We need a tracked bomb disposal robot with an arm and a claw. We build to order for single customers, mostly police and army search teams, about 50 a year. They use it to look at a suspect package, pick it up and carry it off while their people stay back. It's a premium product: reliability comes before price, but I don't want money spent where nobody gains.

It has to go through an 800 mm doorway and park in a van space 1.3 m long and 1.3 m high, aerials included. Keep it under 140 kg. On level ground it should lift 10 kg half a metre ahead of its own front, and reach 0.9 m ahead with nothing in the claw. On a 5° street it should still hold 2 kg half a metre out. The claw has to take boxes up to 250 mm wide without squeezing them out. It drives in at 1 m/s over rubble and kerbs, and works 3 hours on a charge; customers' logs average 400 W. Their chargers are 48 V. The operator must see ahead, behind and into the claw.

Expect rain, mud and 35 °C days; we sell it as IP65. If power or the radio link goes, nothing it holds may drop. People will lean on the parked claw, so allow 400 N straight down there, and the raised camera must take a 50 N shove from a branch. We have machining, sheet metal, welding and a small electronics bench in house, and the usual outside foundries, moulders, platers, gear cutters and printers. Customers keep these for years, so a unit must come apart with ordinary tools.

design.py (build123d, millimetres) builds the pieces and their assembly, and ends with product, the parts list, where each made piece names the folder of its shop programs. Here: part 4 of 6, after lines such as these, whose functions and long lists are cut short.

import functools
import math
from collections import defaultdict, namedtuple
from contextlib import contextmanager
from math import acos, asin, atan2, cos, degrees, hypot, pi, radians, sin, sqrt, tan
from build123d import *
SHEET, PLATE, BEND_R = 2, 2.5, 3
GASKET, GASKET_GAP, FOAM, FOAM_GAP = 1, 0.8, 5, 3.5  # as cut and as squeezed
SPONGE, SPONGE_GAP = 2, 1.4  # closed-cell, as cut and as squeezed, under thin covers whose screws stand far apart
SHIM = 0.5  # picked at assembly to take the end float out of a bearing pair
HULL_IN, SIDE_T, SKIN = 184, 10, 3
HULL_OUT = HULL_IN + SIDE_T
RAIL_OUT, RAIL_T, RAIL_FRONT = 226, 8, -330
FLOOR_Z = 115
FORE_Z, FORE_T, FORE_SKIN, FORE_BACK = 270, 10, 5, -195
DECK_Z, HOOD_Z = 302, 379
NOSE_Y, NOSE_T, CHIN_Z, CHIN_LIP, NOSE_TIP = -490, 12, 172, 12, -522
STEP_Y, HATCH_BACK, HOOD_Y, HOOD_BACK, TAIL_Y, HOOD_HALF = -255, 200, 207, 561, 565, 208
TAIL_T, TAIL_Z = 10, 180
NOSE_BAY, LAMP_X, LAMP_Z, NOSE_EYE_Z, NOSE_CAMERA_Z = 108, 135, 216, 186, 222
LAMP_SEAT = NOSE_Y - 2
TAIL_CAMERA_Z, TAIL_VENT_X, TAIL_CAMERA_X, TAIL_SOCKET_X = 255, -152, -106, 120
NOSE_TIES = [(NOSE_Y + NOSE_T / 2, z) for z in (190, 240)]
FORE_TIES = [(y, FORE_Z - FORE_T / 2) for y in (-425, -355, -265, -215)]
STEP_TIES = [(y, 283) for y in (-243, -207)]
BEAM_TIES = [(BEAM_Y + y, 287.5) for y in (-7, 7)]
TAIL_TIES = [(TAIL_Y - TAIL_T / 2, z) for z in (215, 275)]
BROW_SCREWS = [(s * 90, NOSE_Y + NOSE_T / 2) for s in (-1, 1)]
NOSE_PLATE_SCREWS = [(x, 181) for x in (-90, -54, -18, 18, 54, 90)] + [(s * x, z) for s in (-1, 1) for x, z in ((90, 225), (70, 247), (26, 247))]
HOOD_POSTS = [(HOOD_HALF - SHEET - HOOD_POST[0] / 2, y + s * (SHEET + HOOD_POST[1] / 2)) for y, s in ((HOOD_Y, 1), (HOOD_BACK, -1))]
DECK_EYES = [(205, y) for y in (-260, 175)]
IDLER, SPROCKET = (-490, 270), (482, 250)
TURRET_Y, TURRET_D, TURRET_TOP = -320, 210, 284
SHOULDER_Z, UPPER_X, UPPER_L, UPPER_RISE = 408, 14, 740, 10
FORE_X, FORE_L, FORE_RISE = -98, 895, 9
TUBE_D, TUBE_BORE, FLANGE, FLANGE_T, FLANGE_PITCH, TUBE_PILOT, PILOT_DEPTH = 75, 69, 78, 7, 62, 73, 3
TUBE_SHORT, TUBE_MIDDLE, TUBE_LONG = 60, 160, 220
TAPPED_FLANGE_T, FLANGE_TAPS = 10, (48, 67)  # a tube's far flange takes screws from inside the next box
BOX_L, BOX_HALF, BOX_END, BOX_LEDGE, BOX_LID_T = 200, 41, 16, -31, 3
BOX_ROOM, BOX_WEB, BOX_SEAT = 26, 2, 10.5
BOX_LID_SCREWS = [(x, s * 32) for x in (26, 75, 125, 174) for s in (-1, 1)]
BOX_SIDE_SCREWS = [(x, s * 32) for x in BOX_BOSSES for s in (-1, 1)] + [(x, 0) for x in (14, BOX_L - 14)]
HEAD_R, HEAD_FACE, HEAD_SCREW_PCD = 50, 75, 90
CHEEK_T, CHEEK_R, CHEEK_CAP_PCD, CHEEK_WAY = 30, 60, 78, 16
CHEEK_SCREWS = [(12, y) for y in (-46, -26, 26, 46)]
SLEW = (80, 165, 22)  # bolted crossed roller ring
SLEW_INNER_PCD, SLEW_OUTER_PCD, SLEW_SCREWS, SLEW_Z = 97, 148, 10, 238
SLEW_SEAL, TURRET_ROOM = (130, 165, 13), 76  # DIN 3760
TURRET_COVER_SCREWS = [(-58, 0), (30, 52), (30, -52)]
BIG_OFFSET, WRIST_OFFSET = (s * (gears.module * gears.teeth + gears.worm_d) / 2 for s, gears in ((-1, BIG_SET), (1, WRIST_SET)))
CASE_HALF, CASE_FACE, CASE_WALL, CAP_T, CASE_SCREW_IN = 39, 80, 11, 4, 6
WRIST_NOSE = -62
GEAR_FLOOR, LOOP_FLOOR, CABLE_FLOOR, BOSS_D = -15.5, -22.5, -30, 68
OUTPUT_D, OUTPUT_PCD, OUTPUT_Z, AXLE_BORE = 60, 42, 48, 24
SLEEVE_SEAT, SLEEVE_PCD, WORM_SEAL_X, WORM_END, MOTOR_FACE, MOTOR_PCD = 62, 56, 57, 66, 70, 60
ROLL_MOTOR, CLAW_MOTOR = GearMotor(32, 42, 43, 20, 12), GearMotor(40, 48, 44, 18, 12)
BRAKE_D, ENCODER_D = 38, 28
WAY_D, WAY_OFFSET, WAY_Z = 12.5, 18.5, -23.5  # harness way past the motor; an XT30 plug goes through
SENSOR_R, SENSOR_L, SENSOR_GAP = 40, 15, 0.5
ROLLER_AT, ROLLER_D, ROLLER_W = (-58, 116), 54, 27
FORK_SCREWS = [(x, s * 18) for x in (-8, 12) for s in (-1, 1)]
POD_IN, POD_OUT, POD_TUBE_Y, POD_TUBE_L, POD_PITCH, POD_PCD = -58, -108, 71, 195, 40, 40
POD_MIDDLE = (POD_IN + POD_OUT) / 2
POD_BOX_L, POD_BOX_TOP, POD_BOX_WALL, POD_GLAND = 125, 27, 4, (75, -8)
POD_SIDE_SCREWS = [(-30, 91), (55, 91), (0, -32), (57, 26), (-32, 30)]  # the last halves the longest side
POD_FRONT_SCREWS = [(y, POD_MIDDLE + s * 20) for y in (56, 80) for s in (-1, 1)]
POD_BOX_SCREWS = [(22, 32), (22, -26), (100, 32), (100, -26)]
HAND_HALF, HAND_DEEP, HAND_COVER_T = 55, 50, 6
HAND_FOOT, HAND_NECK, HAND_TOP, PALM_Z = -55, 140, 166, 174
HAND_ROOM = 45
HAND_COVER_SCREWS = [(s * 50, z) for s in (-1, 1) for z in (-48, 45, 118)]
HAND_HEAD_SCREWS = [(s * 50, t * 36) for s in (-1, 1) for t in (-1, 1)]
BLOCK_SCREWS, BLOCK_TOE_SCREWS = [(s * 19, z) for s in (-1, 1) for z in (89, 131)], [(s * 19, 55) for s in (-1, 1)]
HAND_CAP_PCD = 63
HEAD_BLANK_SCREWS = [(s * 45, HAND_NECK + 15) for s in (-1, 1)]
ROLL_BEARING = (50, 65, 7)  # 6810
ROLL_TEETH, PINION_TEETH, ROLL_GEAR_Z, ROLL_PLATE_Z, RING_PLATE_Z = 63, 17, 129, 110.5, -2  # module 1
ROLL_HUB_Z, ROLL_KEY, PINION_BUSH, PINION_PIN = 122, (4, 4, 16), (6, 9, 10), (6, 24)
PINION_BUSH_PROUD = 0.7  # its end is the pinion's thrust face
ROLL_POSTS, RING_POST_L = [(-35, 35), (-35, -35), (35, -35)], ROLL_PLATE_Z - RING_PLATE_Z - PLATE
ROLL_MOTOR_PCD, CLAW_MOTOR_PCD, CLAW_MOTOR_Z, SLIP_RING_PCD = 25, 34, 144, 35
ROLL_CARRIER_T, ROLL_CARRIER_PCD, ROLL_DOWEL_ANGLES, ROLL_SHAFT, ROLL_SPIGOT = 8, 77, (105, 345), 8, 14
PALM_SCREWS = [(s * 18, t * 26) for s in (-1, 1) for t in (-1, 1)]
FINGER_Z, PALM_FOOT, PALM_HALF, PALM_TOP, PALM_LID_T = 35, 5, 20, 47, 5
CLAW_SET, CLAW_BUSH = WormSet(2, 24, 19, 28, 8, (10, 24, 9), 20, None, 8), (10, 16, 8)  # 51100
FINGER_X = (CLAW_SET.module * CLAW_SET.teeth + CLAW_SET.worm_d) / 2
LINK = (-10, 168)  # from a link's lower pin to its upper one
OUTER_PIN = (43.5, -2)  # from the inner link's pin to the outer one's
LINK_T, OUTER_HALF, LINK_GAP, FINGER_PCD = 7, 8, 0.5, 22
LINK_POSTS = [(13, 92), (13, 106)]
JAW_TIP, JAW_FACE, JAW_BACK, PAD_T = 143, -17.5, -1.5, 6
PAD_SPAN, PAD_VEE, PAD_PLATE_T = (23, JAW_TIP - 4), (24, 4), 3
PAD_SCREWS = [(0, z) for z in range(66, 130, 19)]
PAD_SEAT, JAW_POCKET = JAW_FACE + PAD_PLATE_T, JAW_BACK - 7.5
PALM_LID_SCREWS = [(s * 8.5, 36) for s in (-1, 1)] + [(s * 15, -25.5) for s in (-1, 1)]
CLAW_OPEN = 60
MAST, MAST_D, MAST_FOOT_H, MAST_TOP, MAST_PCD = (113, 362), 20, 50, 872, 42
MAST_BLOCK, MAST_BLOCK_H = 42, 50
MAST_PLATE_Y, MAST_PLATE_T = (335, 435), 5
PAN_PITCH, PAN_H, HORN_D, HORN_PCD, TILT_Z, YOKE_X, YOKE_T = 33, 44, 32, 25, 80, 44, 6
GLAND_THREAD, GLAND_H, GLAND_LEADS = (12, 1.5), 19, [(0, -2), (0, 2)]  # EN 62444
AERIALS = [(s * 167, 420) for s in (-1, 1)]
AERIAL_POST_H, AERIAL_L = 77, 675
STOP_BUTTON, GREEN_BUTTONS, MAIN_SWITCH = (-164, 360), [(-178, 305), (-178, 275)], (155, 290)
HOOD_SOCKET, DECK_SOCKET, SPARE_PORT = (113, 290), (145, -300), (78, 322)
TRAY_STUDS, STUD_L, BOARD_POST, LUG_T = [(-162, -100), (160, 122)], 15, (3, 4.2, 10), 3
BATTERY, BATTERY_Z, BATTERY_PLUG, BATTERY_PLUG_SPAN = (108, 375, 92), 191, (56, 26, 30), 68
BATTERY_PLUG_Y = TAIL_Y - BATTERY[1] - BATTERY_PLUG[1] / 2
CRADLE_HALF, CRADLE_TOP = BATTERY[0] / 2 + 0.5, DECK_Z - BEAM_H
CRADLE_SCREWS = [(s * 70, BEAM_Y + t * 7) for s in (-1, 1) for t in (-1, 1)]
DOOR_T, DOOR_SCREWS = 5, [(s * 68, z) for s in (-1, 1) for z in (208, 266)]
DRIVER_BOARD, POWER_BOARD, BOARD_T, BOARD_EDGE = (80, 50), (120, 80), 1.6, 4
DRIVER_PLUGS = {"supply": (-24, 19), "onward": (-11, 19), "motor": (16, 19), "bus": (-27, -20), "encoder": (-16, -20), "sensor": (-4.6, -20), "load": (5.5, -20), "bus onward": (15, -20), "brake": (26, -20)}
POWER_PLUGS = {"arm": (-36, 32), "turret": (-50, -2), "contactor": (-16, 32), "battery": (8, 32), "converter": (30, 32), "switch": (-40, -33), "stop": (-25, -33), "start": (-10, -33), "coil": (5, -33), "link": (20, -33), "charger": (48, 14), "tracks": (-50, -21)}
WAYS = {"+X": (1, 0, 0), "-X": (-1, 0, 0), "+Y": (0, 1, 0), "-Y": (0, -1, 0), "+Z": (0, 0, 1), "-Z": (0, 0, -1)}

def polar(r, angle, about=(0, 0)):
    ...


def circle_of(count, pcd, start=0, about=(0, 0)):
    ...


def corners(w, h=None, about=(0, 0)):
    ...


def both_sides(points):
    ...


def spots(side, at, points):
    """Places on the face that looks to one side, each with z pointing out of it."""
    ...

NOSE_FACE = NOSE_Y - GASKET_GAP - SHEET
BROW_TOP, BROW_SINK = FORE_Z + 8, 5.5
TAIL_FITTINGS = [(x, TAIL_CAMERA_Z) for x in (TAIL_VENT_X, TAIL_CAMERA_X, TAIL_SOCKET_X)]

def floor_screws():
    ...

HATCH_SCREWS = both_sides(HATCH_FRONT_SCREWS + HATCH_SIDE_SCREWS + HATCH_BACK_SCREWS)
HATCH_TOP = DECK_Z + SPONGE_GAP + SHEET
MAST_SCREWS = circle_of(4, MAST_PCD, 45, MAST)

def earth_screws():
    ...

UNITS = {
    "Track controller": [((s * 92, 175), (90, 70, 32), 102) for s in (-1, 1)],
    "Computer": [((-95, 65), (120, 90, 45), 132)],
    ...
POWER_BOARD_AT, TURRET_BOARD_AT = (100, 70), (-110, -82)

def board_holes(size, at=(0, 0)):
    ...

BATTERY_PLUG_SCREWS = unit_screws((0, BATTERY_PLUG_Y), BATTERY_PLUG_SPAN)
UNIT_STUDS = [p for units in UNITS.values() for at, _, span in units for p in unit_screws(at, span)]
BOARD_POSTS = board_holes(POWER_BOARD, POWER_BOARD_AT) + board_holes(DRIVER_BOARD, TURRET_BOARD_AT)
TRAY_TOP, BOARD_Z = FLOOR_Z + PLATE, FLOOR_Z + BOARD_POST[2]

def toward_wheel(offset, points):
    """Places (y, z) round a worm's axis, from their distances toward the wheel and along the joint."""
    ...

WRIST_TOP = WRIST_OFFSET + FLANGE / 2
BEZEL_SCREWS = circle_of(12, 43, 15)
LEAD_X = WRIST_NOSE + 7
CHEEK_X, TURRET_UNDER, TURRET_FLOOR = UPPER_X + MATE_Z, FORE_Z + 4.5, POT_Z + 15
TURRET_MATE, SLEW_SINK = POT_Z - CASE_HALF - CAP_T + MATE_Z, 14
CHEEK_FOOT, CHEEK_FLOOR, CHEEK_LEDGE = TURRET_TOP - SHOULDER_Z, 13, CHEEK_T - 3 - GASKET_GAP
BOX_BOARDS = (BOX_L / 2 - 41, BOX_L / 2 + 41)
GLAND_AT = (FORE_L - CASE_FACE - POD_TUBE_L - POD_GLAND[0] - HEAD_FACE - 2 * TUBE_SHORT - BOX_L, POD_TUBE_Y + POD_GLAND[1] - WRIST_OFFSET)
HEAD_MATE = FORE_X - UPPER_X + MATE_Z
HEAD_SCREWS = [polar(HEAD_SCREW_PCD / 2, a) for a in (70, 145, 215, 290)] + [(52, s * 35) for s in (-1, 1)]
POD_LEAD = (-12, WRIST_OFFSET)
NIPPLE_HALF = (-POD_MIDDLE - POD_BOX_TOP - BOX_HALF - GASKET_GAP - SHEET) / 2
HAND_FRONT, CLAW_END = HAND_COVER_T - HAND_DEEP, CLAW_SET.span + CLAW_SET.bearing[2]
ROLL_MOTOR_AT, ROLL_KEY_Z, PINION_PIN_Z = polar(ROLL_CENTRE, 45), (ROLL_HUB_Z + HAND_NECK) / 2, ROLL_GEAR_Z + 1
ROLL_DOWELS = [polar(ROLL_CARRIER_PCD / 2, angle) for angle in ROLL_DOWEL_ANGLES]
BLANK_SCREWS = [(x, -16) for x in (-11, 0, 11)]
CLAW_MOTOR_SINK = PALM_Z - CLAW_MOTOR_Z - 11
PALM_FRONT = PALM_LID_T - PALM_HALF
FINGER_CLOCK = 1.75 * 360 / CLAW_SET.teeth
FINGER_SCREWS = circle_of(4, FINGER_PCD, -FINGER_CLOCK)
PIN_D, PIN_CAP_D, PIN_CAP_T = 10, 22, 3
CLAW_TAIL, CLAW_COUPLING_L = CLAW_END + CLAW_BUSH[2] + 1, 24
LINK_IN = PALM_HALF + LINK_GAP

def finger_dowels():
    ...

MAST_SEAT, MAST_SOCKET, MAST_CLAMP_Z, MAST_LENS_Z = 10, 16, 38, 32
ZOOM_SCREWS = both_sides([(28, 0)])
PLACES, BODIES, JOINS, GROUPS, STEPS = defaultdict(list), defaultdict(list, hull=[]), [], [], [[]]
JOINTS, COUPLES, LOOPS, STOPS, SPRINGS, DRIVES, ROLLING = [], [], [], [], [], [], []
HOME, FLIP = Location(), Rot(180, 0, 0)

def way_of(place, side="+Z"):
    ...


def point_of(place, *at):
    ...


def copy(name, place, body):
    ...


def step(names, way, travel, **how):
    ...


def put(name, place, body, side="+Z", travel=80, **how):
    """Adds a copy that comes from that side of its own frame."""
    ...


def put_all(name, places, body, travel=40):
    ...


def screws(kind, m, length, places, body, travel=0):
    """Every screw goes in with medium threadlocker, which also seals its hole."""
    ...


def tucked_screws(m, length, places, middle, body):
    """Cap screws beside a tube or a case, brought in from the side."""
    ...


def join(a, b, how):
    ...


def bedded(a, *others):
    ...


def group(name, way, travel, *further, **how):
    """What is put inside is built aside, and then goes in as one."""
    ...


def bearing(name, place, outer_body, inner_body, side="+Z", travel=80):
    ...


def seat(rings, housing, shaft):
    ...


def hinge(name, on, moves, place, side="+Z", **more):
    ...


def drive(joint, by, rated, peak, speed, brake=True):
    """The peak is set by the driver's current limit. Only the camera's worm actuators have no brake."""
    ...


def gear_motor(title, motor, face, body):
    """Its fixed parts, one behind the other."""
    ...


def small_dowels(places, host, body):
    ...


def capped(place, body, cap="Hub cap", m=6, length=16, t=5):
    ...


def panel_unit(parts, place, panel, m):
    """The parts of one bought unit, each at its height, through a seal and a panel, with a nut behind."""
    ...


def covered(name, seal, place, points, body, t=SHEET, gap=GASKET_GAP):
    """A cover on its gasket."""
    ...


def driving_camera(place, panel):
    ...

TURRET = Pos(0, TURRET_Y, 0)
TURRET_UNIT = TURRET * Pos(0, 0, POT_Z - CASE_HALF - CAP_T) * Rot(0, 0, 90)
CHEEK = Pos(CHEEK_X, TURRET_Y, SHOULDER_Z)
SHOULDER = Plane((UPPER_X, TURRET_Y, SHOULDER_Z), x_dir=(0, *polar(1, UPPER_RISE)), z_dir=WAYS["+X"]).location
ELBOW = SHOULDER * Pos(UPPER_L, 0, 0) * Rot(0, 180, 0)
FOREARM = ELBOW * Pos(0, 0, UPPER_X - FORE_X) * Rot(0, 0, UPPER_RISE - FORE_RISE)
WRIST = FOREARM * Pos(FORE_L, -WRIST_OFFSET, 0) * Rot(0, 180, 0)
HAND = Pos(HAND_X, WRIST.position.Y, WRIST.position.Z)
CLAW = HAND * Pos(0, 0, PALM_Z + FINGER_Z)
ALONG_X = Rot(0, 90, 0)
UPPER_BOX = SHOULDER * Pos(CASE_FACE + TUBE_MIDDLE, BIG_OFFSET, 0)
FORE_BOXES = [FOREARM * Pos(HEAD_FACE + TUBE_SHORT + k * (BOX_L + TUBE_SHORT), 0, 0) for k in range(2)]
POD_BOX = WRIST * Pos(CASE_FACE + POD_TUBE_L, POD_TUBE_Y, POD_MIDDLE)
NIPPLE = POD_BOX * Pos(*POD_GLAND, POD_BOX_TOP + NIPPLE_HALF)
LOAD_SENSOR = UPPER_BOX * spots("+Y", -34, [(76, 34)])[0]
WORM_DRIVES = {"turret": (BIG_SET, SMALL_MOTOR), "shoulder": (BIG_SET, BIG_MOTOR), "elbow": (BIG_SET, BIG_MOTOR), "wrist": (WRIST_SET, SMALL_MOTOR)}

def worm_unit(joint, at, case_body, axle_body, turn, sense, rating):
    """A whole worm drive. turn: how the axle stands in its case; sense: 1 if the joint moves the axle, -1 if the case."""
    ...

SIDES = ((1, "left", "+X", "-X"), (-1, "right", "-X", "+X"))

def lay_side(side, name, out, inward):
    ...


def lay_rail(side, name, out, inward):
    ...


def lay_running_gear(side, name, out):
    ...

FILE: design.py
def lay_chassis():
    with group("left side", WAYS["+X"], 50):
        lay_side(*SIDES[0])
    with group("foredeck", WAYS["-X"], 60):
        worm_unit("turret", TURRET_UNIT, "hull", "turret", 0, 1, (140, 240, 14))
    for name in ("Nose", "Deck step", "Deck beam", "Tail"):
        put(name, HOME, "hull", {"Nose": "-Y", "Tail": "+Y"}.get(name, "+Z"), 120)
    with group("right side", WAYS["-X"], 160):
        lay_side(*SIDES[1])
    for side, name, out, inward in SIDES:
        screws("Countersunk", 5, 20, spots(out, side * HULL_OUT, NOSE_TIES + FORE_TIES + STEP_TIES), "hull")
        screws("Countersunk", 4, 20, spots(out, side * HULL_OUT, BEAM_TIES), "hull")
        screws("Cap", 4, 20, spots(out, side * HULL_OUT, TAIL_TIES), "hull")
        bedded(f"{name.capitalize()} side plate-1", "Nose-1", "Foredeck-1", "Deck step-1", "Deck beam-1", "Tail-1", "Floor-1")
        lay_rail(side, name, out, inward)
    bedded("Foredeck-1", "Nose-1", "Deck step-1")
    bedded("Floor-1", "Nose-1", "Tail-1")
    put_all("Nose gasket", spots("-Y", NOSE_Y, [(0, 0)]), "hull", 70)
    with group("nose plate", WAYS["-Y"], 70):
        put("Nose plate", Pos(0, -GASKET_GAP, 0), "hull")
        driving_camera(spots("-Y", NOSE_FACE, [(0, NOSE_CAMERA_Z)])[0], SHEET)
    screws("Button", 3, 8, spots("-Y", NOSE_FACE, NOSE_PLATE_SCREWS), "hull")
    for place in spots("-Y", LAMP_SEAT, both_sides([(LAMP_X, LAMP_Z)])):
        panel_unit([("Lamp", 0)], place, NOSE_Y + NOSE_T - LAMP_SEAT, 10)
    put_all("Eye bolt M8", [p * Rot(0, 0, 90) for p in spots("-Y", NOSE_Y, both_sides([(LAMP_X, NOSE_EYE_Z)]))], "hull")
    put("Brow", HOME, "hull")
    screws("Cap", 5, 20, spots("+Z", BROW_TOP - BROW_SINK, BROW_SCREWS), "hull")
    vent, camera, socket = spots("+Y", TAIL_Y, TAIL_FITTINGS)
    panel_unit([("Vent plug", 0)], vent, TAIL_T, 22)
    driving_camera(camera, TAIL_T)
    panel_unit([("Charging socket", 0)], socket, TAIL_T, 22)
    panel_unit([("Deck socket", 0), ("Deck plug", 8)], Pos(*DECK_SOCKET, FORE_Z), FORE_SKIN, 22)
    with group("cradle", WAYS["-Y"], 20, (WAYS["-Z"], 190)):
        cradle = put("Battery cradle", HOME, "hull")
        for nut in put_all("Clinch nut", spots("-Z", BATTERY_Z - SHEET, BATTERY_PLUG_SCREWS), "hull"):
            join(nut, cradle, "press")
        put("Battery plug", BATTERY_OUTLET, "hull", travel=120)
        screws("Button", 4, 8, spots("+Z", BATTERY_Z + LUG_T, BATTERY_PLUG_SCREWS), "hull")
    screws("Button", 4, 10, spots("-Z", CRADLE_TOP - SHEET, CRADLE_SCREWS), "hull")
    with group("floor", WAYS["-Z"], 160):
        lay_floor()
    screws("Button", 4, 10, floor_screws(), "hull")
    for side, name, out, _ in SIDES:
        lay_running_gear(side, name, out)


BATTERY_OUTLET = Pos(0, BATTERY_PLUG_Y, BATTERY_Z)

def lay_floor():
    floor = put("Floor", HOME, "hull")
    for place in spots("+Z", FLOOR_Z - SHEET, UNIT_STUDS + TRAY_STUDS):
        join(put("Clinch stud", place, "hull", "-Z", 20), floor, "press")  # flush outside, and set in sealant
    with group("tray", WAYS["+Z"], 120):
        tray = put("Tray", HOME, "hull")
        for place in spots("+Z", FLOOR_Z, BOARD_POSTS):
            join(put("Board standoff", place, "hull", "-Z", 20), tray, "press")
    for name, units in UNITS.items():
        put_all(name, [Pos(*at, TRAY_TOP) for at, _, _ in units], "hull", 120)
    put_all("Lock nut M4", spots("+Z", TRAY_TOP + LUG_T, UNIT_STUDS) + spots("+Z", TRAY_TOP, TRAY_STUDS), "hull", STUD_L)
    for name, size, at in (("Power board", POWER_BOARD, POWER_BOARD_AT), ("Driver board", DRIVER_BOARD, TURRET_BOARD_AT)):
        put(name, Pos(*at, BOARD_Z), "hull", travel=120)
        screws("Button", 3, 6, spots("+Z", BOARD_Z + BOARD_T, board_holes(size, at)), "hull")


MAST_HEAD = Pos(*MAST, MAST_TOP)
PAN = MAST_HEAD * Pos(0, 0, MAST_BLOCK_H)
YOKE = PAN * Pos(0, 0, PAN_H)
TILT = YOKE * spots("-X", YOKE_X, [(0, TILT_Z)])[0]


def lay_mast():
    put("Mast block", MAST_HEAD, "hull")
    lens = MAST_HEAD * spots("-Y", -MAST_BLOCK / 2, [(0, MAST_LENS_Z)])[0]
    camera = [copy("Mast camera", lens, "hull"), copy("Mast camera lens", lens * Pos(0, 0, 1), "hull")]
    step(camera, WAYS["-Y"], 30)
    join(camera[0], "Mast block-1", "glue")
    pan = [copy("Camera actuator", PAN, "hull"), copy("Camera actuator horn", PAN, "yoke")]
    step(pan, WAYS["+Z"], 20)
    screws("Cap", 3, 10, [PAN * p for p in spots("+Z", 4, corners(PAN_PITCH))], "hull")
    with group("yoke", WAYS["+Z"], 80):
        yoke = put("Tilt yoke", YOKE, "yoke")
        put("Cable gland", YOKE * Pos(0, 0, YOKE_T), "yoke", travel=10)
        join(put("Cable bush", TILT * Pos(0, 0, -YOKE_T) * FLIP, "yoke", travel=10), yoke, "press")
    screws("Button", 3, 12, [YOKE * p for p in spots("+Z", YOKE_T, circle_of(4, HORN_PCD, 45))], "yoke")
    with group("zoom camera", WAYS["+Z"], 70):
        tilt, plate = [copy("Camera actuator", TILT, "yoke"), copy("Camera actuator horn", TILT, "camera")], TILT * Pos(0, 0, PAN_H)
        step(tilt, WAYS["-X"], 20)
        put("Camera plate", plate, "camera")
        screws("Countersunk", 3, 8, [plate * p for p in spots("+Z", SHEET, circle_of(4, HORN_PCD, 45))], "camera")
    tucked_screws(3, 10, [TILT * p for p in spots("+Z", 4, corners(PAN_PITCH))], TILT * Pos(0, 0, 4), "yoke")
    step([copy("Zoom camera", plate * Pos(0, 0, SHEET), "camera"), copy("Zoom camera lens", plate * spots("-X", -45, [(0, 24 + SHEET)])[0], "camera")], WAYS["-X"], 20)
    screws("Cap", 3, 8, [plate * p for p in spots("-Z", 0, ZOOM_SCREWS)], "camera")
    bedded(pan[0], "Mast block-1")
    bedded(pan[1], yoke)
    hinge("pan", "hull", "yoke", PAN, range=[-180, 180])
    hinge("tilt", "yoke", "camera", TILT, range=[-90, 90])
    drive("pan", pan, 2, 4, 45, brake=False)
    drive("tilt", tilt, 2, 4, 45, brake=False)


def lay_decks():
    put("Battery", Pos(0, TAIL_Y, BATTERY_Z), "hull", "+Y", 400)
    doorway = spots("+Y", TAIL_Y, [(0, 0)])[0] * Rot(0, 0, 180)
    put("Door gasket", doorway, "hull", travel=30)
    put("Battery door", doorway * Pos(0, 0, GASKET_GAP), "hull", travel=30)
    put_all("Thumb screw", spots("+Y", TAIL_Y + GASKET_GAP + DOOR_T, DOOR_SCREWS), "hull")
    put("Hatch gasket", Pos(0, 0, DECK_Z), "hull", travel=30)
    put("Hatch", HOME, "hull", travel=30)
    screws("Button", 4, 10, spots("+Z", HATCH_TOP, HATCH_SCREWS), "hull")
    put_all("Eye bolt M6", [p * Rot(0, 0, 90) for p in spots("+Z", DECK_Z, [(-x, y) for x, y in DECK_EYES])], "hull")
    put("Hood gasket", Pos(0, 0, DECK_Z), "hull", travel=120)
    doubled = SHEET + MAST_PLATE_T
    with group("hood", WAYS["+Z"], 120):
        hood = put("Hood", HOME, "hull")
        for post in spots("+Z", DECK_Z, both_sides(HOOD_POSTS)):
            join(put("Hood post", post, "hull", "-Z"), hood, "glue")
        join(put("Mast plate", Pos(0, 0, HOOD_Z - SHEET), "hull", "-Z"), hood, "glue")
        panel_unit([("Stop button", 0), ("Stop button head", 5)], Pos(*STOP_BUTTON, HOOD_Z), doubled, 16)
        for at in GREEN_BUTTONS:
            panel_unit([("Push button", 0)], Pos(*at, HOOD_Z), SHEET, 16)
        panel_unit([("Main switch", 0)], Pos(*MAIN_SWITCH, HOOD_Z), SHEET, 16)
        panel_unit([("Deck socket", 0), ("Deck plug", 8)], Pos(*HOOD_SOCKET, HOOD_Z) * Rot(0, 0, 180), SHEET, 22)
        panel_unit([("Blanking plug", 0)], Pos(*SPARE_PORT, HOOD_Z), SHEET, 10)
        for place in earth_screws():
            screws("Button", 4, 10, [place], "hull")
            put("Lock nut M4", place * Pos(0, 0, -SHEET) * FLIP, "hull", travel=12)
        for at in AERIALS:
            panel_unit([("Aerial base", 0), ("Aerial knuckle", AERIAL_POST_H), ("Aerial whip", AERIAL_POST_H + 72)], Pos(*at, HOOD_Z), doubled, 16)
        foot = Pos(*MAST, HOOD_Z)
        bedded(put("Mast foot", foot, "hull"), hood)
        screws("Button", 4, 12, spots("-Z", HOOD_Z - doubled, MAST_SCREWS), "hull")
        bedded(put("Mast pole", foot * Pos(0, 0, MAST_SEAT), "hull"), "Mast foot-1", "Mast block-1")
        screws("Set", 5, 6, [foot * p for p in spots("+X", MAST_D / 2 + 6, [(0, MAST_CLAMP_Z)])], "hull")
        with group("mast head", WAYS["+Z"], 30):
            lay_mast()
        screws("Set", 5, 6, [MAST_HEAD * p for p in spots("+Y", MAST_D / 2 + 6, [(0, 9)])], "hull")
    screws("Cap", 5, 16, spots("-Z", DECK_Z - RAIL_T, both_sides(HOOD_POSTS)), "hull")


# ---- Arm


def output_screws(place, wall, body, start=0):
    screws("Cap", 8, 20 if wall > 10 else 16, [place * Pos(*p, -wall) * FLIP for p in circle_of(6, OUTPUT_PCD, start)], body, 130)


def flange_screws(line, x, side, body, t=FLANGE_T, pitch=FLANGE_PITCH, m=6, length=16):
    middle, *places = (line * p for p in spots(side, x + t * WAYS[side][0], [(0, 0), *corners(pitch)]))
    tucked_screws(m, length, places, middle, body)


def lay_gland_cover(place, body):
    put("Box gasket", place, body, travel=30)
    with group("gland cover", way_of(place), 30):
        put("Pod nipple", NIPPLE, body)
        put("Nipple seal", NIPPLE * Pos(0, 0, NIPPLE_HALF - GASKET_GAP), body, travel=20)
        put("Gland cover", place * Pos(0, 0, GASKET_GAP), body, "-Z", 20)
        put("Panel nut M20", NIPPLE * Pos(0, 0, NIPPLE_HALF + SHEET), body, travel=20)
    screws("Countersunk", 3, 8, [place * p for p in spots("+Z", GASKET_GAP + SHEET, BOX_SIDE_SCREWS)], body)


def lay_box(at, body, name, boards, gland=False):
    with group(name, way_of(at, "+X"), 30):
        box = put("Driver box", at, body)
        for x in BOX_BOARDS:
            place, fitted = at * spots("+Y", BOX_LEDGE, [(x, 0)])[0], x in BOX_BOARDS[-boards:]
            if fitted:
                put("Driver board", place, body)
            screws("Button", 3, 6, [place * p for p in spots("+Z", BOARD_T if fitted else 0, board_holes(DRIVER_BOARD))], body)  # with no board, they shut the holes in the floor
        if body == "upper arm":
            join(put("Load sensor", LOAD_SENSOR, body, "-Y", 30), box, "glue")
    for y, z in corners(*FLANGE_TAPS):
        place, middle = (at * p for p in spots("+X", BOX_SEAT, [(y, z), (y, 0)]))
        tucked_screws(6, 20, [place], middle, body)
    if gland:
        lay_gland_cover(at * Pos(0, 0, BOX_HALF), body)
    else:
        covered("Box cover", "Box gasket", at * Pos(0, 0, BOX_HALF), BOX_SIDE_SCREWS, body)
    covered("Box cover", "Box gasket", at * FLIP * Pos(0, 0, BOX_HALF), BOX_SIDE_SCREWS, body)
    covered("Box lid", "Lid gasket", at * spots("+Y", BOX_HALF, [(0, 0)])[0], BOX_LID_SCREWS, body, BOX_LID_T)
    return box


def lay_link(last, line, start, pieces, body):
    """Tubes and boxes, end to end along x from the piece before. Gives the last tube and where it ends."""
    x = start
    for name, length, box in pieces:
        tube = put(name, line * Pos(x, 0, 0) * ALONG_X, body, travel=190)
        bedded(tube, last)
        flange_screws(line, x, "+X", body)
        x += length
        if box:
            last = lay_box(line * Pos(x, 0, 0), body, f"{body} box at {x}", *box)
            bedded(tube, last)
            x += BOX_L
    return tube, x


def lay_turret():
    bearing("Slewing", TURRET * Pos(0, 0, SLEW_Z), "hull", "turret")
    screws("Cap", 5, 25, [TURRET * p for p in spots("+Z", SLEW_Z + SLEW[2] - 5.4, circle_of(SLEW_SCREWS, SLEW_OUTER_PCD, 18))], "hull")
    join(put("Slewing seal", TURRET * Pos(0, 0, FORE_Z + 4 - SLEW_SEAL[2]), "hull"), "Turret pot-1", "press")
    with group("turret", WAYS["+Z"], 80):
        bedded(put("Turret plate", TURRET, "turret"), put("Cheek", CHEEK, "turret"))
        screws("Countersunk", 8, 25, [TURRET * p for p in spots("-Z", TURRET_UNDER, [(CHEEK_X + x, y) for x, y in CHEEK_SCREWS])], "turret")
    screws("Cap", 5, 20, [TURRET * p for p in spots("+Z", TURRET_TOP - SLEW_SINK, circle_of(SLEW_SCREWS, SLEW_INNER_PCD, 18))], "turret")
    output_screws(TURRET * spots("-Z", TURRET_MATE, [(0, 0)])[0], TURRET_FLOOR - TURRET_MATE, "turret", 90)
    covered("Turret cover", None, TURRET * Pos(0, 0, TURRET_TOP), TURRET_COVER_SCREWS, "turret")
    bedded("Turret cover-1", "Turret plate-1", "Cheek-1")


def lay_upper_arm():
    body, line = "upper arm", SHOULDER * Pos(0, BIG_OFFSET, 0)
    case = worm_unit("shoulder", SHOULDER, body, "turret", -UPPER_RISE, -1, (600, 670, 7))
    tube, end = lay_link(case, line, CASE_FACE, [("Shoulder tube", TUBE_MIDDLE, (2,)), ("Long tube", TUBE_LONG, None)], body)
    with group("elbow", way_of(line, "+X"), 190):
        bedded(tube, worm_unit("elbow", ELBOW, body, "forearm", UPPER_RISE - FORE_RISE, 1, (430, 560, 9.8)))
    flange_screws(line, end, "-X", body, TAPPED_FLANGE_T, length=20)  # with a ball-end driver


def lay_pod(body):
    line = WRIST * Pos(0, POD_TUBE_Y, POD_MIDDLE)
    put("Nipple seal", NIPPLE * FLIP * Pos(0, 0, NIPPLE_HALF - GASKET_GAP), body, travel=20)
    with group("pod", WAYS["-X"], 30):
        housing = put("Pod housing", WRIST, body)
        join(put("Grommet", WRIST * Pos(*POD_LEAD, POD_IN), body), housing, "press")
        covered("Pod front", None, WRIST * spots("-X", -38, [(0, POD_MIDDLE)])[0], [(y, z - POD_MIDDLE) for y, z in POD_FRONT_SCREWS], body)
        tube = put("Pod tube", line * Pos(CASE_FACE, 0, 0) * ALONG_X, body)
        box = put("Pod box", POD_BOX, body, "+X")
        for x, side in ((CASE_FACE, "+X"), (CASE_FACE + POD_TUBE_L, "-X")):
            flange_screws(line, x, side, body, 5, POD_PITCH, 4, 12)
        join(put("Video encoder", POD_BOX * Pos(36, 3, POD_BOX_TOP - POD_BOX_WALL) * FLIP, body), box, "glue")
    bedded(tube, housing, box)
    bedded(housing, "Wrist cover-1")
    screws("Cap", 4, 12, [WRIST * p for p in spots("-Z", POD_IN - 4, circle_of(4, POD_PCD, 45))], body)
    put("Panel nut M20", NIPPLE * FLIP * Pos(0, 0, NIPPLE_HALF + POD_BOX_WALL), body, travel=60)
    covered("Pod box cover", "Pod box gasket", POD_BOX * Pos(0, 0, -25) * FLIP, [(x, -y) for x, y in POD_BOX_SCREWS], body)
    covered("Pod cover", "Pod gasket", WRIST * Pos(0, 0, POD_OUT) * FLIP, [(x, -y) for x, y in POD_SIDE_SCREWS], body, gap=SPONGE_GAP)


def lay_forearm():
    body = "forearm"
    with group(body, WAYS["-X"], 12):
        head = put("Forearm head", FOREARM, body)
        tube, end = lay_link(head, FOREARM, HEAD_FACE, [("Short tube", TUBE_SHORT, (2,)), ("Short tube", TUBE_SHORT, (1, True)), ("Long tube", TUBE_LONG, None)], body)
        with group("wrist", way_of(FOREARM, "+X"), 170):
            bedded(tube, worm_unit("wrist", WRIST, body, "hand", -FORE_RISE, 1, (90, 180, 20)))
            nose = WRIST * spots("-X", WRIST_NOSE, [(WRIST_OFFSET, 0)])[0]
            put("Wrist camera", nose, body)
            covered("Camera bezel", "Bezel gasket", nose, BEZEL_SCREWS, body)
            join(put("Grommet", WRIST * Pos(LEAD_X, WRIST_OFFSET, -CASE_HALF) * FLIP, body), "Wrist case-1", "press")
            fork = put("Roller fork", WRIST, body, "+Y")
            screws("Button", 5, 16, [WRIST * p for p in spots("+Y", WRIST_TOP + 7, FORK_SCREWS)], body)
            for k, z in enumerate((0.3, -0.3 - ROLLER_W), 1):
                put("Skid roller", WRIST * Pos(*ROLLER_AT, z), f"skid {k}", "+Y")
                hinge(f"skid {k}", body, f"skid {k}", WRIST * Pos(*ROLLER_AT, z + ROLLER_W / 2))
            join(put("Roller pin", WRIST * Pos(*ROLLER_AT, -35), body), fork, "press")
        flange_screws(FOREARM, end, "-X", body, TAPPED_FLANGE_T, length=20)  # with a ball-end driver
        lay_pod(body)
    output_screws(FOREARM * spots("-Z", HEAD_MATE, [(0, 0)])[0], 13, body)
    covered("Head cover", "Head gasket", FOREARM * Pos(0, 0, CASE_HALF), HEAD_SCREWS, body)


def lay_finger(side, name):
    """Plates, outer link and jaw make a parallelogram."""
    finger, link, jaw = (f"{name} {part}" for part in ("finger", "link", "jaw"))
    half = CLAW * Rot(0, 0, 90 - 90 * side)
    root = half * Pos(FINGER_X, 0, 0)
    knuckle = root * Pos(LINK[0], 0, LINK[1])
    low, high = (at * Pos(OUTER_PIN[0], 0, OUTER_PIN[1]) for at in (root, knuckle))
    front, back = Plane.XZ.location, Rot(0, 0, 180) * Plane.XZ.location

    def pin(piece, at, reach, body):
        put(piece, at * front, body)
        for face in (front, back):
            capped(at * face * Pos(0, 0, reach), body, "Pin cap", 4, 12, PIN_CAP_T)

    put("Outer link", low * front, link, "+X", 40)
    pin("Short pin", low, PALM_HALF - PIN_CAP_T, "claw")
    with group(jaw, WAYS["+Z"], 160):
        put("Jaw", knuckle, jaw)
        face = knuckle * Plane((JAW_FACE, 0, 0), x_dir=WAYS["-Y"], z_dir=WAYS["-X"]).location
        plate = put("Pad plate", face * Pos(0, 0, -PAD_PLATE_T), jaw)
        screws("Cap", 3, 8, [knuckle * p for p in spots("+X", JAW_POCKET, PAD_SCREWS)], jaw)
        join(put("Jaw pad", face, jaw), plate, "glue")
    pin("Short pin", high, PALM_HALF - PIN_CAP_T, jaw)
    for piece, face, hand in (("Left finger plate", front, 1), ("Right finger plate", back, -1)):
        put(piece, root * face * Pos(0, 0, LINK_IN), finger)
        if hand > 0:
            put_all("Finger post", [root * front * Pos(*p) * FLIP for p in LINK_POSTS], finger, 60)
        screws("Countersunk", 4, 16, [root * face * Pos(hand * x, y, LINK_IN + LINK_T) for x, y in FINGER_SCREWS + LINK_POSTS], finger)
    pin("Long pin", knuckle, LINK_IN + LINK_T, finger)
    hinge("grip" if side > 0 else finger, "claw", finger, root, "+Y", range=[0, CLAW_OPEN])
    hinge(jaw, finger, jaw, knuckle, "+Y")
    hinge(link, "claw", link, low, "+Y")
    LOOPS.append({"between": [link, jaw], "at": point_of(high, 0, 0, 0), "axis": WAYS["+Y"]})


def claw_bearing(end):
    place = end * Pos(0, 0, -CLAW_END)
    step([copy(f"Claw bearing {name}", place, body) for name, body in (("housing washer", "claw"), ("balls", "claw worm"), ("shaft washer", "claw worm"))], WAYS["-Z"], 80)


def lay_claw():
    palm = put("Palm", CLAW, "claw")
    join(put("Claw bush", CLAW * Pos(0, 0, CLAW_END + SHIM), "claw", "-Z"), palm, "press")
    claw_bearing(CLAW * FLIP)
    wheels = []
    for side, name, turn in ((1, "left", 0), (-1, "right", 90 + 2 * FINGER_CLOCK)):
        at = CLAW * Pos(side * FINGER_X, 0, 0) * Plane.XZ.location
        join(put("Long finger bush", at * FLIP * Pos(0, 0, CLAW_SET.rim_half + 0.1), "claw"), palm, "press")
        with group(f"{name} finger wheel", way_of(at), 80):
            hub = at * Rot(0, 0, turn)
            wheels.append(put("Finger wheel", hub, f"{name} finger"))
            small_dowels([hub * p for p in finger_dowels()], wheels[-1], f"{name} finger")
    with group("palm lid", WAYS["-Y"], 40):
        lid = put("Palm lid", CLAW, "claw")
        for bush in put_all("Short finger bush", [CLAW * p for p in spots("-Y", PALM_FRONT, both_sides([(FINGER_X, 0)]))], "claw"):
            join(bush, lid, "press")
    screws("Countersunk", 3, 10, [CLAW * p for p in spots("-Y", -PALM_HALF, PALM_LID_SCREWS)], "claw")
    worm = put("Claw worm", CLAW, "claw worm", "-Z", 80, lead=round(pi * CLAW_SET.module, 4), at=point_of(CLAW, 0, 0, 0))
    claw_bearing(CLAW)
    put("Claw shim", CLAW * Pos(0, 0, -CLAW_END - SHIM), "claw", "-Z")
    hinge("claw worm", "claw", "claw worm", CLAW)
    COUPLES.append({"follows": "claw worm", "drive": "grip", "ratio": -CLAW_SET.teeth, "between": [worm, wheels[0]]})
    COUPLES.append({"follows": "right finger", "drive": "claw worm", "ratio": -1 / CLAW_SET.teeth, "between": [wheels[1], worm]})


CLAW_MOTOR_TAIL, ROLL_MOTOR_TAIL = CLAW_MOTOR_Z - sum(CLAW_MOTOR[1:]), ROLL_PLATE_Z - sum(ROLL_MOTOR[1:])


def lay_roll_cartridge():
    up = lambda z: HAND * Pos(0, 0, z)
    head = put("Hand head", HAND, "hand")
    join(put("Pinion pin", HAND * Pos(*ROLL_MOTOR_AT, PINION_PIN_Z), "hand", "-Z"), head, "press")
    small_dowels([HAND * p for p in spots("-Z", HAND_NECK, ROLL_DOWELS)], head, "hand")
    upper = bearing("Roll bearing", up(HAND_TOP - ROLL_BEARING[2]), "hand", "claw")
    spindle = put("Roll spindle", HAND, "claw")  # a tube anvil backs the upper inner ring through the empty lower seat
    seat(upper, head, spindle)
    seat(bearing("Roll bearing", up(HAND_NECK), "hand", "claw", "-Z"), head, spindle)  # pressed on both rings at once, with head and spindle in a stepped nest
    for angle in (0, 180):
        put("Key 4x4x16", HAND * Rot(0, 0, angle) * Pos(22.5, 0, ROLL_KEY_Z), "claw", "+X", 40)
    gear = put("Roll gear", up(ROLL_GEAR_Z), "claw", "-Z")
    join(put("Circlip 50", up(ROLL_HUB_Z - 2.05), "claw", "-Z"), spindle, "snap")
    unit = [*gear_motor("Claw", CLAW_MOTOR, up(CLAW_MOTOR_Z), "claw"), copy("Claw motor shaft", up(CLAW_MOTOR_Z), "claw worm")]
    step(unit, WAYS["-Z"], 60)
    screws("Cap", 3, 16, [HAND * p for p in spots("+Z", PALM_Z - CLAW_MOTOR_SINK, circle_of(4, CLAW_MOTOR_PCD, 45))], "claw")
    put("Claw coupling", CLAW * Pos(0, 0, -CLAW_TAIL - CLAW_COUPLING_L), "claw worm")
    join(put("Claw bush", CLAW * Pos(0, 0, -CLAW_END - SHIM - CLAW_BUSH[2]), "claw"), spindle, "press")
    drive("grip", [unit[0], unit[-1]], 100, 160, 9)

    axis = HAND * Pos(*ROLL_MOTOR_AT, ROLL_PLATE_Z)
    meshed = axis * Rot(0, 0, 45 + 45 * ROLL_TEETH / PINION_TEETH)
    with group("roll drive", WAYS["-Z"], 130):
        put("Roll carrier", up(ROLL_PLATE_Z), "hand")
        unit = gear_motor("Roll", ROLL_MOTOR, axis, "hand")
        shaft = copy("Roll motor shaft", meshed, "roll pinion")
        step([*unit, shaft], WAYS["-Z"], 40)
        screws("Countersunk", 3, 14, [axis * p for p in spots("+Z", ROLL_CARRIER_T, circle_of(3, ROLL_MOTOR_PCD, 45))], "hand")
        with group("roll pinion", WAYS["+Z"], 80):
            pinion = put("Roll pinion", meshed * Pos(0, 0, ROLL_GEAR_Z - ROLL_PLATE_Z), "roll pinion")
            join(put("Pinion bush", meshed * Pos(0, 0, ROLL_GEAR_Z + PINION_BUSH_PROUD - ROLL_PLATE_Z), "roll pinion"), pinion, "press")
    screws("Cap", 4, 40, [HAND * p for p in spots("-Z", ROLL_PLATE_Z, circle_of(4, ROLL_CARRIER_PCD))], "hand")
    put_all("Long standoff", [HAND * p for p in spots("-Z", ROLL_PLATE_Z, ROLL_POSTS)], "hand")
    cup = put("Slip ring driver", up(CLAW_MOTOR_TAIL), "claw", "-Z")
    join(cup, "Claw encoder-1", "press")
    with group("slip ring", WAYS["-Z"], 40):
        put("Slip ring plate", up(RING_PLATE_Z), "hand")
        slip_ring = [copy("Slip ring stator", up(RING_PLATE_Z + PLATE), "hand"), copy("Slip ring rotor", up(RING_PLATE_Z + PLATE - 18), "claw")]
        step(slip_ring, WAYS["+Z"], 40)
        screws("Button", 3, 6, [HAND * p for p in spots("+Z", RING_PLATE_Z + 2 * PLATE, circle_of(3, SLIP_RING_PCD))], "hand")
    join(slip_ring[1], cup, "press")
    screws("Button", 4, 8, [HAND * p for p in spots("-Z", RING_PLATE_Z, ROLL_POSTS)], "hand")
    hinge("roll pinion", "hand", "roll pinion", axis)
    COUPLES.append({"follows": "roll pinion", "drive": "claw roll", "ratio": -ROLL_TEETH / PINION_TEETH, "between": [pinion, gear]})
    drive("claw roll", [unit[0], shaft], 30, 44, 60)


def lay_hand():
    put("Hand body", HAND, "hand", "+X", 30)
    output_screws(HAND * spots("-X", -HAND_HALF, [(0, 0)])[0], HAND_HALF - HAND_ROOM, "hand")
    covered("Hand cap", "Hand gasket", HAND * spots("+X", HAND_HALF, [(0, 0)])[0], circle_of(6, HAND_CAP_PCD), "hand")
    with group("roll cartridge", WAYS["+Z"], 180):
        lay_roll_cartridge()
    screws("Cap", 4, 20, [HAND * p for p in spots("+Z", HAND_NECK + 12, HAND_HEAD_SCREWS)], "hand")
    bedded(put("Hand cover", HAND, "hand", "-Y"), "Hand body-1", "Hand head-1")
    bedded("Hand body-1", "Hand head-1")
    screws("Cap", 3, 8, [HAND * p for p in spots("-Y", 3 - HAND_DEEP, HAND_COVER_SCREWS)], "hand")
    screws("Button", 3, 6, [HAND * p for p in spots("-Y", 2 - HAND_DEEP, BLANK_SCREWS) + spots("-Y", -HAND_DEEP, HEAD_BLANK_SCREWS)], "hand")
    put("Tool block", HAND, "hand", "-Y")
    screws("Cap", 3, 12, [HAND * p for p in spots("-Y", -HAND_DEEP - 6.5, BLOCK_SCREWS)], "hand")
    screws("Cap", 3, 8, [HAND * p for p in spots("-Y", -HAND_DEEP - 2.5, BLOCK_TOE_SCREWS)], "hand")
    with group("claw", WAYS["+Z"], 40):
        lay_claw()
    bedded("Palm-1", "Roll spindle-1", "Palm lid-1")
    screws("Cap", 4, 12, [HAND * p for p in spots("+Z", PALM_Z + PALM_FOOT, PALM_SCREWS)], "claw", 80)
    lay_finger(1, "left")
    lay_finger(-1, "right")


def lay_arm():
    with group("arm", WAYS["-X"], 12, (WAYS["+Z"], 900)):
        lay_upper_arm()
        lay_forearm()
        lay_hand()
    output_screws(CHEEK * spots("-X", 0, [(0, 0)])[0], CHEEK_FLOOR, "turret")
    covered("Cheek cap", "Cheek gasket", CHEEK * spots("+X", CHEEK_LEDGE, [(0, 0)])[0], circle_of(4, CHEEK_CAP_PCD, 45), "turret", 3)
    screws("Button", 6, 8, [CHEEK * p for p in spots("+X", CHEEK_LEDGE + GASKET_GAP, [(0, 0)])], "turret")
    for k, carrier in enumerate(("Turret plate-1", "Cheek-1", "Forearm head-1", "Hand body-1"), 1):
        bedded(f"Joint axle-{k}", carrier)


def lay_robot():
    hinge("turret", "hull", "turret", TURRET_UNIT, range=[-170, 170])
    hinge("shoulder", "turret", "upper arm", SHOULDER, range=[0, 190])
    hinge("elbow", "upper arm", "forearm", ELBOW, range=[0, 180])
    hinge("wrist", "forearm", "hand", WRIST, range=[-1, 199])
    hinge("claw roll", "hand", "claw", HAND * Pos(0, 0, HAND_NECK))
    lay_chassis()
    lay_turret()
    lay_decks()
    lay_arm()


def copies(name, shape):
    return [place * shape for place in PLACES[name]]


# ---- Harness

CABLES = []
POWER = Pos(*POWER_BOARD_AT, BOARD_Z + BOARD_T)
LOOM_Z = 192


def run(body, frame, *points):
    """Stations (x, y, z) in a frame, each with the way that the cable takes there, if that is set."""
    return [(body, Vector(point_of(frame, *p[:3])), Vector(way_of(frame, p[3])) if len(p) > 3 else None) for p in points]


def inside(*points):
    return run("hull", HOME, *points)

def back(stations):
    return [(body, at, None if way is None else -way) for body, at, way in reversed(stations)]


def cable(d, *runs, finish="black rubber"):
    stations, through = [station for stations in runs for station in stations], []
    for k, (body, at, way) in enumerate(stations):
        near = [station[1] for station in stations[max(k - 1, 0) : k + 2]]
        if way is None:
            way = sum(((b - a).normalized() for a, b in zip(near, near[1:])), Vector()).normalized()
        through.append([body, [round(v, 1) for v in at], [round(v, 3) for v in way]])
    CABLES.append({"d": d, "finish": finish, "through": through})


def terminal(name, x, y, k=0):
    """Leaves the top of a unit on the tray."""
    at, size, _ = UNITS[name][k]
    return inside((at[0] + x, at[1] + y, TRAY_TOP + size[2], "+Z"))


def power_plug(name, pin=0):
    x, y = POWER_PLUGS[name]
    return run("hull", POWER, (x + pin, y, 0, "+Z"), (x + pin, y, 22, "+Z"))


def driver_plug(joint, name, pin=0):
    boxes = {"shoulder": (UPPER_BOX, 0), "elbow": (UPPER_BOX, 1), "roll": (FORE_BOXES[0], 0), "grip": (FORE_BOXES[0], 1), "wrist": (FORE_BOXES[1], 1)}
    if joint == "turret":
        body, frame = "hull", Pos(*TURRET_BOARD_AT, BOARD_Z)
    else:
        box, k = boxes[joint]
        body, frame = "upper arm" if box is UPPER_BOX else "forearm", box * spots("+Y", BOX_LEDGE, [(BOX_BOARDS[k], 0)])[0]
    x, y = DRIVER_PLUGS[name]
    return run(body, frame, (x + pin, y, BOARD_T, "+Z"), (x + pin, y, 19 if name == "motor" else 14, "+Z"))


TRUNK = {"video": (4.5, "black rubber"), "plus": (3.6, "red rubber"), "bus": (3.5, "black rubber"), "minus": (3.6, "black rubber")}
BUNDLE = dict(zip(TRUNK, corners(4)))  # two by two in a bore
ABREAST = dict(zip(TRUNK, (-6.3, -2, 2, 6)))  # side by side where it is shallow


def past_motor(frame, body, offset, angle, u, v):
    """From the link, along the motor at that angle round it, and through the harness way at (u, v) from its middle."""
    beside, way = toward_wheel(offset, [polar(30.3, angle), (WAY_OFFSET + u, WAY_Z + v)])
    return run(body, frame, (MOTOR_FACE + 152, *beside, "-X"), (CASE_FACE + 20, *beside, "-X"), (SLEEVE_SEAT, *way, "-X"), (40, *way, "-X"))


def through_joint(frame, body, axle_body, lead):
    """A lead of the trunk: past the motor, in a slack loop under the case's cover, and out through the hollow axle."""
    (u, v), w, z = BUNDLE[lead], ABREAST[lead], 3.5 - CASE_HALF
    loop = run(body, frame, (-8, BIG_OFFSET + WAY_OFFSET + w, z + 1, "-X"), (-32 + w, -30, z, "+Y"), (-16 + w / 2, -8 - w, z))
    return past_motor(frame, body, BIG_OFFSET, 2 * w - 50, u, v) + loop + run(axle_body, frame, (w / 2, -w, -18, "+Z"), (u, v, OUTPUT_Z - 10, "+Z"))


def wire_worm_unit(joint, frame, body, offset, way=()):
    """Motor, encoder, brake and angle sensor, each to its plug on the joint's driver."""
    s, motor = offset / abs(offset), WORM_DRIVES[joint][1]
    tail, r = MOTOR_FACE + sum(motor[1:]), motor.d / 2

    def lead(d, plug, y, z, *rest):
        cable(d, driver_plug(joint, plug), run(body, frame, *((x, offset + v + y, z) for x, v in way)), *rest)

    lead(5, "motor", 6, 18, run(body, frame, (tail - 12, offset, 22, "-X"), (tail - 34, offset, r + 5, "-X"), (tail - 56, offset, r)))
    lead(3, "encoder", 0, 0, run(body, frame, (tail, offset, 0, "-X")))
    lead(3, "brake", -s * 16, 0, run(body, frame, (tail - motor.encoder, offset - s * (BRAKE_D + ENCODER_D) / 4, 0, "-X")))
    loop = [(15, s * (abs(offset) - WAY_OFFSET + 1), -32), (-20, s * 38, -34), (-SENSOR_R, s * 6.5, CABLE_FLOOR - 2)]
    lead(2.5, "sensor", -s * 6, -20, run(body, frame, (tail - 6, offset - s * 7, -21, "-X")), past_motor(frame, body, offset, -70, -3.4, -3.4), run(body, frame, *loop))


def pole(x, z=10):
    """Leaves the front of the battery's plug."""
    return run("hull", BATTERY_OUTLET, (x, -BATTERY_PLUG[1] / 2, z, "-Y"))


def wire_supply():
    red = "red rubber"
    cable(8, pole(0, 20), back(terminal("Contactor", 0, 12)), finish=red)
    for k, s in enumerate((-1, 1)):
        cable(5, terminal("Contactor", 10 * s, 0), inside((s * 40, 132, 212)), back(terminal("Track controller", -s * 25, -18, k)), finish=red)
        cable(5, pole(s * 18), inside((s * 55, 128, 202)), back(terminal("Track controller", 0, -18, k)))
        x, y, z = s * (HULL_IN - 85), SPROCKET[0] - 40, SPROCKET[1]
        cable(8, terminal("Track controller", s * 25, 0, k), inside((s * 160, 260, 222), (s * 168, y - 80, z), (x + s * 40, y - 45, z, "-X" if s > 0 else "+X")))
        cable(4, terminal("Track controller", s * 7, 22, k), inside((x, 270, 190), (x, y - 118, z - 38, "+Z")))
        cable(4, terminal("Track controller", -s * 10, 10, k), inside((x, y - 157, z, "+Y")))
    cable(4, terminal("Track controller", 12, -27), inside((-75, 122, LOOM_Z + 4)), back(terminal("Computer", 25, 32)))
    cable(4, terminal("Track controller", -36, -27, 1), inside((0, 145, LOOM_Z)), back(terminal("Computer", 40, 32)))
    cable(6, terminal("Contactor", 8, -12), inside((45, 102, 208)), back(power_plug("contactor")), finish=red)
    cable(5, terminal("Contactor", 0, 0), inside((25, 82, 220)), back(power_plug("tracks")), finish=red)
    cable(6, pole(9), inside((60, 115, LOOM_Z + 4)), back(power_plug("battery")))
    cable(6, terminal("Track controller", -28, 22), inside((-126, 252, LOOM_Z)), back(terminal("Brake chopper", -28, -20)))
    cable(3, power_plug("coil"), inside((50, 68, 208)), back(terminal("Contactor", -8, -12)))
    cable(5, power_plug("converter"), inside((100, 65, LOOM_Z), (-20, 0, LOOM_Z - 6)), back(terminal("Converter", 30, 4)))
    cable(5, terminal("Converter", -30, 0), inside((-128, 6, LOOM_Z + 2)), back(terminal("Computer", -35, -32)))
    cable(5, terminal("Converter", 30, -18), inside((-8, -36, 182)), back(terminal("Radio", -36, -17)))
    cable(3, power_plug("link"), inside((40, 30, LOOM_Z + 4)), back(terminal("Computer", 50, -32)))


def wire_hull():
    under = lambda at, depth: inside((*at, HOOD_Z + GASKET_GAP - depth, "-Z"))
    cable(4, under(STOP_BUTTON, 28), inside((-150, 300, 315), (-110, 215, 258), (40, 70, 222)), back(power_plug("stop")))
    cable(3, under(GREEN_BUTTONS[0], 26), inside((-160, 265, 305), (-120, 210, 255), (50, 60, 228)), back(power_plug("start")))
    cable(3, under(GREEN_BUTTONS[1], 26), inside((-168, 245, 290), (-155, 180, 240)), back(terminal("Computer", -48, 32)))
    cable(4, under(MAIN_SWITCH, 26), inside((150, 255, 300), (130, 200, 255), (70, 70, 202)), back(power_plug("switch")))
    cable(5, terminal("Computer", 25, -32), inside((-10, 15, LOOM_Z + 10)), back(terminal("Radio", -36, 17)))
    for s, at in zip((-1, 1), AERIALS):
        cable(5, under(at, 14), inside((s * 150, 380, 325), (s * 142, 285, 308), (s * 138, 200, 262), (60 + s * 55, 50, 236)), back(terminal("Radio", 20 + s * 12, 17)))
    stern = TAIL_Y + GASKET_GAP
    cable(4, inside((TAIL_CAMERA_X, stern - 26, TAIL_CAMERA_Z, "-Y"), (TAIL_CAMERA_X, 526, 272, "+Z"), (TAIL_CAMERA_X, 526, 290, "+Z"), (-100, 500, 312, "-Y"), (-100, 290, 312, "-Y"), (-90, 200, 255)), back(terminal("Computer", 10, 32)))
    cable(6, inside((TAIL_SOCKET_X, stern - 18, TAIL_CAMERA_Z, "-Y"), (TAIL_SOCKET_X, 528, 280, "+Z"), (122, 495, 308), (126, 300, 300, "-Y"), (118, 200, 240), (140, 110, 200)), back(power_plug("charger")))
    for k, (x, y, z) in enumerate([(-LAMP_X, LAMP_SEAT + 20, LAMP_Z), (0, NOSE_FACE + 26, NOSE_CAMERA_Z), (LAMP_X, LAMP_SEAT + 20, LAMP_Z)]):
        across = [(x - 35, -435 + 6 * k, z), (-125, -415, z - 6 * k)] if k else []
        cable(4, inside((x, y - GASKET_GAP, z, "+Y"), *across, (-172, -350, 205 - 6 * k, "+Y"), (-172, -20, 205 - 6 * k, "+Y"), (-158, 32 + 10 * k, LOOM_Z + 6)), back(terminal("Computer", -48, 12 * k - 10)))
    cable(6, inside((*DECK_SOCKET, FORE_Z + GASKET_GAP - 18, "-Z"), (170, -240, 205, "+Y"), (170, -80, 205, "+Y"), (90, -10, 222), (-30, 35, 218)), back(terminal("Computer", 12, -20)))
    cable(6, under(HOOD_SOCKET, 18), inside((108, 255, 305), (95, 200, 265), (0, 90, 232)), back(terminal("Computer", 50, 0)))
    for s in (-1, 1):
        (x0, y0), (x1, y1), outlet = DECK_SOCKET, HOOD_SOCKET, GASKET_GAP + 50
        cable(7, inside((x0 + 4 * s, y0 + 26, FORE_Z + outlet, "+Y"), (140 + 6 * s, -170, HATCH_TOP + 4, "+Y"), (122 + 6 * s, 70, HATCH_TOP + 4, "+Y"), (x1 + 5 * s, 175, 375), (x1 + 4 * s, y1 - 26, HOOD_Z + outlet, "+Y")), finish="#a7aaad rubber")


def wire_mast():
    def up_pole(k):
        x, y = polar(2.4, 90 * k, MAST)
        return terminal("Computer", 36, 8 * k - 2) + inside((20, 135 + 5 * k, 245), (80 + 4 * k, 205, 264), (88 + 4 * k, 295, 312), (x, y, HOOD_Z - 16, "+Z"), (x, y, MAST_TOP + 16, "+Z"))

    cable(3, up_pole(3), run("hull", MAST_HEAD, (0, 13 - MAST_BLOCK / 2, MAST_LENS_Z, "-Y")))
    cable(3, up_pole(1), run("hull", PAN, (0, 4, 0, "+Z")))
    mouth = YOKE_T + GLAND_H
    to_tilt, to_zoom = (run("yoke", YOKE, (*at, -2, "+Z"), (*at, mouth, "+Z")) for at in GLAND_LEADS)
    cable(3, up_pole(0), to_tilt, run("yoke", YOKE, (16, 0, TILT_Z - 19, "+Z")))
    loop = run("yoke", YOKE, (16, 22, mouth + 20), (YOKE_X + 6, 28, TILT_Z - 16), (YOKE_X + 18, 12, TILT_Z - 4), (YOKE_X + YOKE_T, 0, TILT_Z, "-X"))
    cable(3, up_pole(2), to_zoom, loop, run("camera", TILT, (0, 0, PAN_H + SHEET, "+Z")))


def into_pod(dx, dy):
    return run("forearm", POD_BOX, (POD_GLAND[0] + dx, POD_GLAND[1] + dy, 60, "-Z"), (POD_GLAND[0] + dx, POD_GLAND[1] + dy, 17, "-Z"))


def wire_trunk():
    """Four loose leads. Supply and bus go from driver to driver; the video lead passes them all."""

    def to_upper_arm(lead):
        (u, v), w, groove, shaft = BUNDLE[lead], ABREAST[lead], TURRET_TOP - 4, CHEEK_X + CHEEK_WAY
        turret = run("turret", TURRET, (0, w, groove - 22, "+Z"), (22, w, groove, "+X"), (CHEEK_X, w, groove, "+X"), (shaft + u, v, groove + 20, "+Z"), (shaft + u, v, SHOULDER_Z - 45, "+Z"), (shaft - 3 + u, v, SHOULDER_Z - 14, "+Z"), (CHEEK_X - 4, v, SHOULDER_Z + 3 + u, "-X"))
        mouth = run("upper arm", UPPER_BOX, *((x, *polar(22, 3 * w - 45), "+X") for x in (3, 14)))
        return inside((30, -60 + w, 176)) + through_joint(TURRET_UNIT, "hull", "turret", lead) + turret + back(through_joint(SHOULDER, "upper arm", "turret", lead)[:-1]) + mouth

    def to_forearm(lead):
        (u, v), w = BUNDLE[lead], ABREAST[lead]
        head = run("forearm", FOREARM, (u, v, -28, "+Z"), (30, v, -u, "+X"), (HEAD_FACE + TUBE_SHORT + 10, 8 + v, -10 - u, "+X"))
        return run("upper arm", UPPER_BOX, (155, 16, w), (BOX_L, 12 + u, 12 + v, "+X")) + through_joint(ELBOW, "upper arm", "forearm", lead) + head

    for lead, arrives, leaves, pin in (("plus", "supply", "onward", 2.5), ("minus", "supply", "onward", -2.5), ("bus", "bus", "bus onward", 0)):
        (d, finish), w = TRUNK[lead], ABREAST[lead]
        source = driver_plug("turret", leaves) + inside((-60, -85, 178)) if lead == "bus" else power_plug("arm", pin) + inside((40, 70 + w, 186), (10 + w, -10, 184))
        cable(d, source, to_upper_arm(lead), back(driver_plug("shoulder", arrives, pin)), finish=finish)
        ways = [run("upper arm", UPPER_BOX, (88, 12, w, "+X")), to_forearm(lead), run("forearm", FORE_BOXES[0], (88, 12, w, "+X")), run("forearm", FORE_BOXES[0], (BOX_L - 18, 10, w - 10, "+X"), (BOX_L + TUBE_SHORT + 80, 10, w - 10, "+X"))]
        chain = ("shoulder", "elbow", "roll", "grip", "wrist")
        for first, way, second in zip(chain, ways, chain[1:]):
            cable(d, driver_plug(first, leaves, pin), way, back(driver_plug(second, arrives, pin)), finish=finish)
    boxes = run("forearm", FORE_BOXES[1], (GLAND_AT[0] - 30, GLAND_AT[1], -4, "+X"))
    cable(TRUNK["video"][0], terminal("Computer", 0, -32), inside((-45, -25, LOOM_Z + 8)), to_upper_arm("video"), to_forearm("video"), boxes, into_pod(-4.8, 0), run("forearm", POD_BOX, (54, -8, -2, "-X"), (39, -8, 13, "+Z")))
    cable(5, power_plug("turret"), inside((20, 40, 180), (-20, -25, 174), (-100, -45, 182)), back(driver_plug("turret", "supply")))
    cable(TRUNK["bus"][0], terminal("Computer", -50, -32), inside((-155, -5, LOOM_Z), (-158, -75, 184)), back(driver_plug("turret", "bus")))
